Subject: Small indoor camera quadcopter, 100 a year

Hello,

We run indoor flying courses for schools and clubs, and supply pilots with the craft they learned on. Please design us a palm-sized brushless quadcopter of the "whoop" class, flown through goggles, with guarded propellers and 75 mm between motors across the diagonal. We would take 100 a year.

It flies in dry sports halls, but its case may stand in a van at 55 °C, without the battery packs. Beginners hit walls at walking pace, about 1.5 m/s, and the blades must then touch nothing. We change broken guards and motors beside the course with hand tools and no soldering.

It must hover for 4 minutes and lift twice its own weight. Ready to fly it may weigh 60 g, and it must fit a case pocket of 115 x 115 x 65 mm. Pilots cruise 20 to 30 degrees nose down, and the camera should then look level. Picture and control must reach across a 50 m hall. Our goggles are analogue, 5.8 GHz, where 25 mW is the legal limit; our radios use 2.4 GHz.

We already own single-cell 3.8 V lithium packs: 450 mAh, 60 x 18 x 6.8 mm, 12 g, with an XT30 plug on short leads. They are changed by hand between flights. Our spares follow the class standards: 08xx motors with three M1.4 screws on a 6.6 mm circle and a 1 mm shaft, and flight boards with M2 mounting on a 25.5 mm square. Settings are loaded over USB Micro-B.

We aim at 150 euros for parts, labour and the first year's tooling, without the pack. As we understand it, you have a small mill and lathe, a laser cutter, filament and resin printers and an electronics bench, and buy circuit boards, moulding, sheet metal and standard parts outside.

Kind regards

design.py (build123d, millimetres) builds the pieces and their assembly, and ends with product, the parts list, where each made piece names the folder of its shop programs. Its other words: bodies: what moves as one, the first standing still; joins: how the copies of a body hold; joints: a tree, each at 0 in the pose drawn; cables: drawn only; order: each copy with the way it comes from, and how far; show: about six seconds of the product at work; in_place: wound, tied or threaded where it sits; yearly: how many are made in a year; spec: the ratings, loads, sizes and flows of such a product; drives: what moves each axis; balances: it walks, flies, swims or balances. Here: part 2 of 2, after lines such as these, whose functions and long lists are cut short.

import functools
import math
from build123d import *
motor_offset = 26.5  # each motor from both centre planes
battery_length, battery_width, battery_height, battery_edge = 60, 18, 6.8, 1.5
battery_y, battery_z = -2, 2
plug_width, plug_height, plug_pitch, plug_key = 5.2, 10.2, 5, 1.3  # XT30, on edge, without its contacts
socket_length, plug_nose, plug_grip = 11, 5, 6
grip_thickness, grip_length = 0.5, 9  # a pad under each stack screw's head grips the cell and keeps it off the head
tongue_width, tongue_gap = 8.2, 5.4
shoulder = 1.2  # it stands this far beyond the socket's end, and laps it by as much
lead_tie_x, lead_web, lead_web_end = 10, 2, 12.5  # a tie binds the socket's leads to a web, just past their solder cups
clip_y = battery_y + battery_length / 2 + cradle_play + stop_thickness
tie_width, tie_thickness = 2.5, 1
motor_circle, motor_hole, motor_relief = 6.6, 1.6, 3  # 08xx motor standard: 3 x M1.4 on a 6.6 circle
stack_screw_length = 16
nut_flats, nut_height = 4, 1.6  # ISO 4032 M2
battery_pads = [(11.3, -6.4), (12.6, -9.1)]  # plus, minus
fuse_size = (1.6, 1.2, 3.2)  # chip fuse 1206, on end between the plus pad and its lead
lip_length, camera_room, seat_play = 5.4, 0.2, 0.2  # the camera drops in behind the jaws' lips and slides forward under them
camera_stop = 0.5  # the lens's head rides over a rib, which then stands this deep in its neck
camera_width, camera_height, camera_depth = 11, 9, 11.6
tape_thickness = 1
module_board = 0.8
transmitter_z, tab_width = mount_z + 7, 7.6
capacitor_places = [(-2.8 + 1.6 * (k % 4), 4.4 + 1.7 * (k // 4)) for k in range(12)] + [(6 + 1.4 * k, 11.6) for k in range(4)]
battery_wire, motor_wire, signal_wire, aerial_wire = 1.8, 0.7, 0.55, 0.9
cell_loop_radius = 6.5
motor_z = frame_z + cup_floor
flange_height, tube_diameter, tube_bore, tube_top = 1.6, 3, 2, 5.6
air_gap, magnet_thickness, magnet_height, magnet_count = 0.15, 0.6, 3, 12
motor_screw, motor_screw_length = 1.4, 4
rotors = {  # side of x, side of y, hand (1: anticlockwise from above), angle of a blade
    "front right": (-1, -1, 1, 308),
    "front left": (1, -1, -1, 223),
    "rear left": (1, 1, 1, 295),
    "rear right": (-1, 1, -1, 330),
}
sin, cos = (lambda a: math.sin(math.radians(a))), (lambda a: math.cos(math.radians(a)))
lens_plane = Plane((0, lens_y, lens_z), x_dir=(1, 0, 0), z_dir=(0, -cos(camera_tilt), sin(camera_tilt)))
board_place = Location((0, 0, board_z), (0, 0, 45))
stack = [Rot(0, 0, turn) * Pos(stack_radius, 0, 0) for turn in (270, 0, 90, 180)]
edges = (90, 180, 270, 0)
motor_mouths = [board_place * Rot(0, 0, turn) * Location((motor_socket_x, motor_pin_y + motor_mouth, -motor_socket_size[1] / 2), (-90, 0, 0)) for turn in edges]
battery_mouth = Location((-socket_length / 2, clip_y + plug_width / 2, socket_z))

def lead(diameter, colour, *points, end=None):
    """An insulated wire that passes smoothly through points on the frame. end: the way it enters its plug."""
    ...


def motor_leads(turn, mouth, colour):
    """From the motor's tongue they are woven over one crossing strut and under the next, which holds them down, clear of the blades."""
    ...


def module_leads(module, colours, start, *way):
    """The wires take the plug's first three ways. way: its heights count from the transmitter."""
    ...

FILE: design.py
def battery_leads(k, colour, *way):
    """One pole: from its pad, or the fuse under it, down, aft and through the tie to the socket, and from the side of the cell's end cap round to the plug."""
    pin = lambda x: (battery_mouth * Pos(x, 0, plug_pitch * (0.5 - k))).position
    plug, cell_z, along = pin(-plug_grip), battery_z + battery_height / 2 + 1 - 2 * k, Vector(1, 0, 0)
    loop = [(plug.X - cell_loop_radius * sin(a), plug.Y - cell_loop_radius * (1 + cos(a)), cell_z + (plug.Z - cell_z) * (1 - cos(a)) / 2) for a in range(0, 180, 20)]
    web_y = clip_y + shoulder + battery_wire / 2
    turn = [(lead_web_end + cell_loop_radius * cos(a), web_y - cell_loop_radius * (1 - sin(a)), plug.Z) for a in range(0, 91, 15)]
    return [
        lead(battery_wire, colour, (board_place * Pos(*battery_pads[k], 0 if k else -fuse_size[2])).position, *way, *turn, (lead_tie_x + tie_width / 2, web_y, plug.Z), (lead_tie_x - tie_width / 2, web_y, plug.Z), pin(socket_length), end=-along),
        lead(battery_wire, colour, (-battery_width / 2, *loop[0][1:]), *loop, plug, end=along),
    ]


on_camera = lambda x, y, z: lens_plane.from_local_coords((x, y, z))
by_transmitter = lambda *points: [(x, y, transmitter_z + z) for x, y, z in points]
receiver_back = -camera_depth - tape_thickness - module_board


def copies(piece, first, count=1):
    return [f"{piece}-{k}" for k in range(first, first + count)]


fixed_parts = lambda k: [f"Motor base-{k}", *copies("Motor bush", 2 * k - 1, 2), f"Motor stator-{k}", f"Motor winding-{k}"]
turning_parts = lambda k: [f"Motor cap-{k}", f"Motor flux ring-{k}", *copies("Motor magnet", magnet_count * (k - 1) + 1, magnet_count), f"Motor shaft-{k}", f"Motor collar-{k}"]
propeller_of = lambda k: f"Propeller {'CCW' if k % 2 else 'CW'}-{(k + 1) // 2}"
numbered_rotors = list(enumerate(rotors.items(), 1))
up, down = [0, 0, 1], [0, 0, -1]
green, red = "#8fdc2e plastic", "#f2492b plastic"
printed = lambda folder, finish=green: {"folder": folder, "material": "PETG", "finish": finish}
motor_part = lambda material, finish, grams, **more: {"bought": "brushless outrunner motor 0802, 19000 KV, 1S, 4 A, 1 mm shaft", "material": material, "finish": finish, "grams": grams, **more}
thread = lambda male, d, pitch, start, end: {"male": male, "d": d, "pitch": pitch, "from": list(start), "to": list(end)}
tie = lambda length: {"bought": f"cable tie 2.5 x {length}, PA66", "material": "PA6", "finish": "black plastic", "flexible": True}
connector = lambda name, grams: {"bought": name, "material": "PA6", "finish": "black plastic", "grams": grams}
transmitter_name = "5.8 GHz video transmitter module, 25 mW, 5 V 0.9 W"
camera_name, antenna_name = "FPV micro camera, CMOS, 5 V 0.5 W, 10 mm lens", "5.8 GHz sleeve dipole antenna on coax"

product = {
    "name": "Arc Angel 75 mm brushless microquad",
    "yearly": 100,
    "pieces": {
        "Motor frame": printed("motor_frame"),
        "Guard": printed("guard"),
        "Camera mount": printed("camera_mount"),
        "Battery cradle": printed("battery_cradle", "#3a3e48 plastic"),
        "Flight board": {"folder": "flight_board", "material": "FR4", "finish": "red plastic"},
        "USB socket": {"bought": "USB Micro-B socket, upright", "finish": "nickel", "grams": 0.2},
        "Battery fuse": {"bought": "chip fuse 1206, 20 A", "finish": "tin", "grams": 0.02},
        "Motor socket": connector("socket, 3 pins at 1.25 mm, side entry", 0.08),
        "Motor plug": connector("plug, 3 pins at 1.25 mm", 0.04),
        "Module socket": connector("socket, 3 pins at 0.8 mm, top entry", 0.02),
        "Module plug": connector("plug, 3 pins at 0.8 mm", 0.01),
        "Transmitter socket": connector("socket, 4 pins at 0.8 mm, top entry", 0.025),
        "Transmitter plug": connector("plug, 4 pins at 0.8 mm", 0.012),
        "Grommet": {"bought": "M2 flight-board grommet 4.5 x 6.6", "material": "rubber", "finish": "black rubber"},
        "Steel stack screw": {"bought": f"ISO7045 M2x{stack_screw_length}"},
        "Nylon stack screw": {"bought": f"nylon pan head screw M2x{stack_screw_length}", "material": "PA6", "finish": "black plastic", "threads": [thread(True, 2, 0.4, (0, 0, 0), (0, 0, -stack_screw_length))]},
        "Stack nut": {"bought": "nylon hexagon nut M2", "material": "PA6", "finish": "black plastic", "threads": [thread(False, 2, 0.4, (0, 0, 0), (0, 0, nut_height))]},
        "Guard tie": tie(80),
        "Motor base": motor_part("aluminium 6061-T6", "#2a1416 paint", 0.23, threads=[thread(False, motor_screw, 0.3, hole.position, hole.position + Vector(0, 0, flange_height)) for hole in PolarLocations(motor_circle / 2, 3)]),
        "Motor bush": motor_part("sintered bronze", "bronze", 0.025),
        "Motor stator": motor_part("electrical steel M270-35A", "steel", 0.35),
        "Motor winding": motor_part("copper", "copper", 0.3),
        "Motor cap": motor_part("aluminium 6061-T6", "#d01820 paint", 0.15),
        "Motor flux ring": motor_part("steel DC01", "#7a1c20 paint", 0.38),
        "Motor magnet": motor_part("neodymium magnet", "nickel", 0.027),
        "Motor shaft": motor_part("stainless steel 420", "steel", 0.08),
        "Motor collar": motor_part("brass C360", "brass", 0.015),
        "Motor screw": {"bought": "pan head screw M1.4x4 with nylon locking patch", "material": "bolt steel 23MnB4", "finish": "blackened steel", "threads": [thread(True, motor_screw, 0.3, (0, 0, 0), (0, 0, -motor_screw_length))]},
        "Propeller CCW": {"bought": "propeller 40 mm, three blades, 1 mm bore, anticlockwise", "material": "PC", "finish": red},
        "Propeller CW": {"bought": "propeller 40 mm, three blades, 1 mm bore, clockwise", "material": "PC", "finish": red},
        "Camera": {"bought": camera_name, "material": "ABS", "finish": "black plastic", "grams": 1.4},
        "Camera glass": {"bought": camera_name, "material": "glass", "finish": "#2c3048 plastic", "grams": 0.05},
        "Camera tie": tie(100),
        "Foam tape": {"bought": "double-sided foam tape 9 x 5 x 1", "material": "foam", "finish": "black rubber"},
        "Receiver": {"bought": "2.4 GHz serial receiver module, 5 V 0.15 W", "material": "FR4", "finish": "#1c2418 plastic", "grams": 0.5},
        "Transmitter pad": {"bought": "self-adhesive silicone sponge pad 8.6 x 5 x 2", "material": "foam", "finish": "black rubber"},
        "Transmitter": {"bought": transmitter_name, "material": "FR4", "finish": "#30323c plastic", "grams": 0.7},
        "Transmitter crystal": {"bought": transmitter_name, "finish": "nickel", "grams": 0.01},
        "Transmitter capacitor": {"bought": transmitter_name, "finish": "tin", "grams": 0.002},
        "Antenna": {"bought": antenna_name, "material": "PVC", "finish": "#38383c plastic", "grams": 0.6},
        "Antenna coax": {"bought": antenna_name, "material": "copper", "finish": "#e0c4b8 plastic", "grams": 0.05},
        "Antenna tie": tie(60),
        "Battery": {"bought": "lithium polymer battery 1S 3.8 V 450 mAh 75C", "finish": "#4a505c plastic", "grams": 12.2},
        "Battery pad": {"bought": f"self-adhesive non-slip pad {tongue_width} x {grip_length} x {grip_thickness}", "material": "rubber", "finish": "black rubber"},
        "Battery band": {"bought": "rubber band, 20 long laid flat, 1.5 thick", "material": "rubber NR", "finish": "#c8a830 rubber"},
        "Battery plug": connector("XT30 battery plug, 15 A, 30 A peak", 0.7),
        "Battery socket": connector("XT30 battery socket, 15 A, 30 A peak", 0.7),
        "Lead tie": tie(60),
    },
    "bodies": {"frame": ["Motor frame-1"], **{f"{name} rotor": [*turning_parts(k), propeller_of(k)] for k, (name, _) in numbered_rotors}},
    "joins": [
        *[[propeller_of(k), f"Motor shaft-{k}", "press"] for k, _ in numbered_rotors],  # only the three ribs grip, and the hub stops on the bell
        *[[strap, piece, "tie"] for strap in copies("Guard tie", 1, 4) for piece in ("Guard-1", "Motor frame-1")],
        ["Camera-1", "Camera mount-1", "snap"],  # its shoulder meets the wall as the rib drops into its neck; the tie then draws the jaws shut on it
        ["Camera tie-1", "Camera mount-1", "tie"],
        ["Foam tape-1", "Camera-1", "glue"],  # by its own adhesive
        ["Receiver-1", "Foam tape-1", "glue"],
        *[[socket, "Flight board-1", "solder"] for socket in ("USB socket-1", "Battery fuse-1", *copies("Motor socket", 1, 4), *copies("Module socket", 1, 2), "Transmitter socket-1")],
        ["Transmitter pad-1", "Camera mount-1", "glue"],
        ["Antenna coax-1", "Transmitter-1", "solder"],
        ["Antenna tie-1", "Transmitter-1", "tie"],
        ["Antenna tie-1", "Antenna coax-1", "tie"],
        ["Antenna tie-1", "Camera mount-1", "tie"],
        # The bands are stretched by two thirds and hooked on, not knotted
        *[[strap, piece, "tie"] for strap in copies("Battery band", 1, 2) for piece in ("Battery-1", "Battery cradle-1")],
        *[[pad, "Battery cradle-1", "glue"] for pad in copies("Battery pad", 1, 2)],
        ["Battery socket-1", "Battery cradle-1", "snap"],
        ["Lead tie-1", "Battery cradle-1", "tie"],
        # Its sprung contacts hold each plug, and a hand parts it
        *[[f"{kind} plug-{k}", f"{kind} socket-{k}", "press"] for kind, count in (("Battery", 1), ("Motor", 4), ("Module", 2), ("Transmitter", 1)) for k in range(1, count + 1)],
    ],
    "joints": [{"name": name, "type": "hinge", "on": "frame", "moves": f"{name} rotor", "at": [sx * motor_offset, sy * motor_offset, motor_z], "axis": [0, 0, hand]} for _, (name, (sx, sy, hand, _)) in numbered_rotors],
    # 19000 rpm/V is 0.5 mN m per ampere above 0.3 A of idling: 2.3 A rated, 3.7 A peak. The propeller takes the peak at 38000 rpm and gives about 30 g.
    "drives": [{"joint": name, "by": [f"Motor stator-{k}", f"Motor flux ring-{k}"], "rated": 0.001, "peak": 0.0017, "speed": 228000} for k, (name, _) in numbered_rotors],
    "balances": True,
    # Rails
    #   VBAT: the cell, 3.3 to 4.35 V, about 4 A in a hover and 15.6 A at most (four motors and the converter); 20 AWG through an XT30 plug and a 20 A fuse to J1. The plug is the hard stop.
    #     A flight cell has no cut-out, and the motors no fuses of their own: either would drop the craft. U3 watches the voltage, and the current through R32 and U10. The cell is charged off the craft.
    #   5 V: step-up converter U1 behind the 1.5 A fuse F1, 0.5 A; feeds camera, receiver and U2, and the transmitter through Q25, which is shut off on USB and a minute after disarming.
    #     On the bench it comes from USB (J2), plugged in from below with the cell out; USB can't charge the cell. The TVS array U11 guards its data lines.
    #   3.3 V: regulator U2, 0.15 A; feeds processor U3, gyro U4 (through a filter), overlay U5 and U10.
    # Motors, 3.7 A at most, each on a 5 A bridge by three thin-walled wires and a plug; their back EMF stands for an encoder, and there are no brakes
    #   rear right: U6, J6; front right: U7, J7; front left: U8, J8; rear left: U9, J9. A controller that loses the back EMF of a stalled motor cuts its bridge.
    # Transmitter: J3 (switched 5 V, video, ground, one way empty). Camera: J4 (5 V, video, ground). Receiver: J5 (5 V, serial data to USART2_RX of U3, ground); it carries the arming switch and the failsafe.
    "cables": [
        *[wire for turn, mouth, colour in zip(edges, motor_mouths, ("black", *["#f2492b"] * 3)) for wire in motor_leads(turn, mouth, colour)],
        *battery_leads(0, "red", (12.5, 3.9, 15), (13.1, 5.7, 11.7), (14.4, 10, 8.8), (17.6, 19, 8.4)),
        *battery_leads(1, "black", (14.7, 2.9, 16.5), (14.7, 4.4, 11.2), (15.6, 9, 6.9), (18, 19, 4.2)),
        *module_leads("transmitter", ("#f09030", "#8090b0", "black"), ((-3.4, 9.4, transmitter_z), (0, -0.8, 0)), ((-4.5, 8.2, -1.1), (0.3, -0.6, 0)), ((-6.5, 5.2, -3.4), (0.6, 0, -0.2))),
        *module_leads("camera", ("red", "#f4f4f4", "black"), (on_camera(camera_width / 2, -1, -10.9), lens_plane.y_dir * 0.7), ((6.4, -1.1, 0.3), (0.2, 0.3, 0.6)), ((7.1, 0.8, -0.9), (0.5, 0.4, 0.5)), ((6.1, 3.2, -3.4), (0.6, 0.5, 0.2))),
        *module_leads("receiver", ("red", "#f4f4f4", "black"), (on_camera(4.5, -3.6, receiver_back + 0.4), lens_plane.y_dir * 0.7), ((6, -0.6, -2.9), (0.3, 0.4, 0.4)), ((7.6, 0.5, -4.2), (0.5, 0.5, 0.2))),
        # The receiver's two aerials, curled once and for good over the transmitter
        lead(aerial_wire, "#f4f4f4", on_camera(-10.5, -3.6, receiver_back), *by_transmitter((-9.5, 0.3, -1.4), (-8, 1.2, 0.1), (-5.6, 2, 1.7), (-2.4, 4.3, 2.7), (0.3, 6.1, 4), (2.5, 6, 4.7), (5.3, 5, 4.1), (7.5, 5.3, 2.9), (9.7, 7.5, 2))),
        lead(aerial_wire, "#f4f4f4", on_camera(4.5, 0, receiver_back + 0.4), *by_transmitter((8.5, 1.2, 2.2), (11.4, 4, 4.6), (12.6, 7, 6.6), (12.4, 10, 6.2), (11.6, 11, 3.8), (11.4, 8.6, 2.6), (11.2, 5.4, 2.6))),
    ],
    "order": [
        {"put": ["Motor frame-1"]},
        *[{"put": [*fixed_parts(k), *turning_parts(k)], "from": up, "travel": 15} for k, _ in numbered_rotors],
        {"put": copies("Motor screw", 1, 12), "from": down, "travel": 8},
        {"put": ["Battery cradle-1"], "from": down, "travel": 10},
        {"put": ["Steel stack screw-1", *copies("Nylon stack screw", 1, 3)], "from": down, "travel": 20},
        {"put": copies("Stack nut", 5, 4), "from": up, "travel": 15},  # each screw draws its nut into a seat, and is then a fixed stud
        {"group": "board", "steps": [
            {"put": ["Flight board-1"]},
            {"put": ["USB socket-1", "Battery fuse-1", *copies("Motor socket", 1, 4)], "from": down, "travel": 5},
            {"put": [*copies("Module socket", 1, 2), "Transmitter socket-1"], "from": up, "travel": 5},
            *[{"put": [f"Grommet-{k}"], "from": list(at.position.normalized()), "travel": 6} for k, at in enumerate(stack, 1)],
        ]},
        {"put": ["@board"], "from": up, "travel": 15},
        # Each plug comes on the leads of its motor or module
        *[{"put": [f"Motor plug-{k}"], "from": list(mouth.z_axis.direction), "travel": 5} for k, mouth in enumerate(motor_mouths, 1)],
        {"put": ["Camera mount-1"], "from": up, "travel": 10},
        {"put": copies("Stack nut", 1, 4), "from": up, "travel": 5},  # the squeezed grommets keep them tight
        {"put": ["Camera-1", "Camera glass-1"], "path": [list(lens_plane.y_dir * camera_stop), list(lens_plane.z_dir * -(lip_length + 0.3)), list(lens_plane.y_dir * 15)]},
        {"put": ["Camera tie-1"], "in_place": "tied"},
        {"group": "radio", "steps": [{"put": ["Receiver-1"]}, {"put": ["Foam tape-1"], "from": list(lens_plane.z_dir), "travel": 5}]},
        {"put": ["@radio"], "path": [list(lens_plane.z_dir * -0.5), list(lens_plane.y_dir * 15)]},
        {"put": [*copies("Module plug", 1, 2), "Transmitter plug-1"], "from": up, "travel": 3},
        {"put": ["Guard-1"], "from": up, "travel": 50},
        {"put": copies("Guard tie", 1, 4), "in_place": "tied"},
        {"put": ["Transmitter pad-1"], "from": up, "travel": 10},
        {"group": "video", "steps": [{"put": ["Transmitter-1", "Transmitter crystal-1", *copies("Transmitter capacitor", 1, len(capacitor_places))]}, {"put": ["Antenna-1", "Antenna coax-1"], "from": up, "travel": 5}]},
        {"put": ["@video"], "from": up, "travel": 15},
        {"put": ["Antenna tie-1"], "in_place": "tied"},
        # A pin under the shaft's end takes the pressing force; the struts would not
        {"put": [propeller_of(k) for k, _ in numbered_rotors], "from": up, "travel": 12},
        {"put": ["Battery socket-1"], "from": down, "travel": 12},  # it doesn't pass between frame and cradle, so it is soldered to the board's leads once they are through; the plug comes on the cell's
        {"put": ["Lead tie-1"], "in_place": "tied"},  # with the socket held against its shoulder
        {"put": copies("Battery pad", 1, 2), "from": down, "travel": 10},
        {"put": ["Battery-1"], "from": down, "travel": 10},
        {"put": copies("Battery band", 1, 2), "in_place": "wound"},  # stretched from post to post
        {"put": ["Battery plug-1"], "from": [-1, 0, 0], "travel": 8},
    ],
    "show": [
        {"move": {name: turns * 360 + lead_turns * 360 * hand for name, (_, _, hand, _) in rotors.items()}, "seconds": 1.5, "steady": True}
        for turns, lead_turns in ((1, 0), (5, 0), (9, 1), (13, 0))
    ],
    # The mass is an estimate: 30.5 g dry and a 12.5 g cell.
    "spec": {"size": [103, 103, 55], "grams": 43, "volts": 3.8},
}
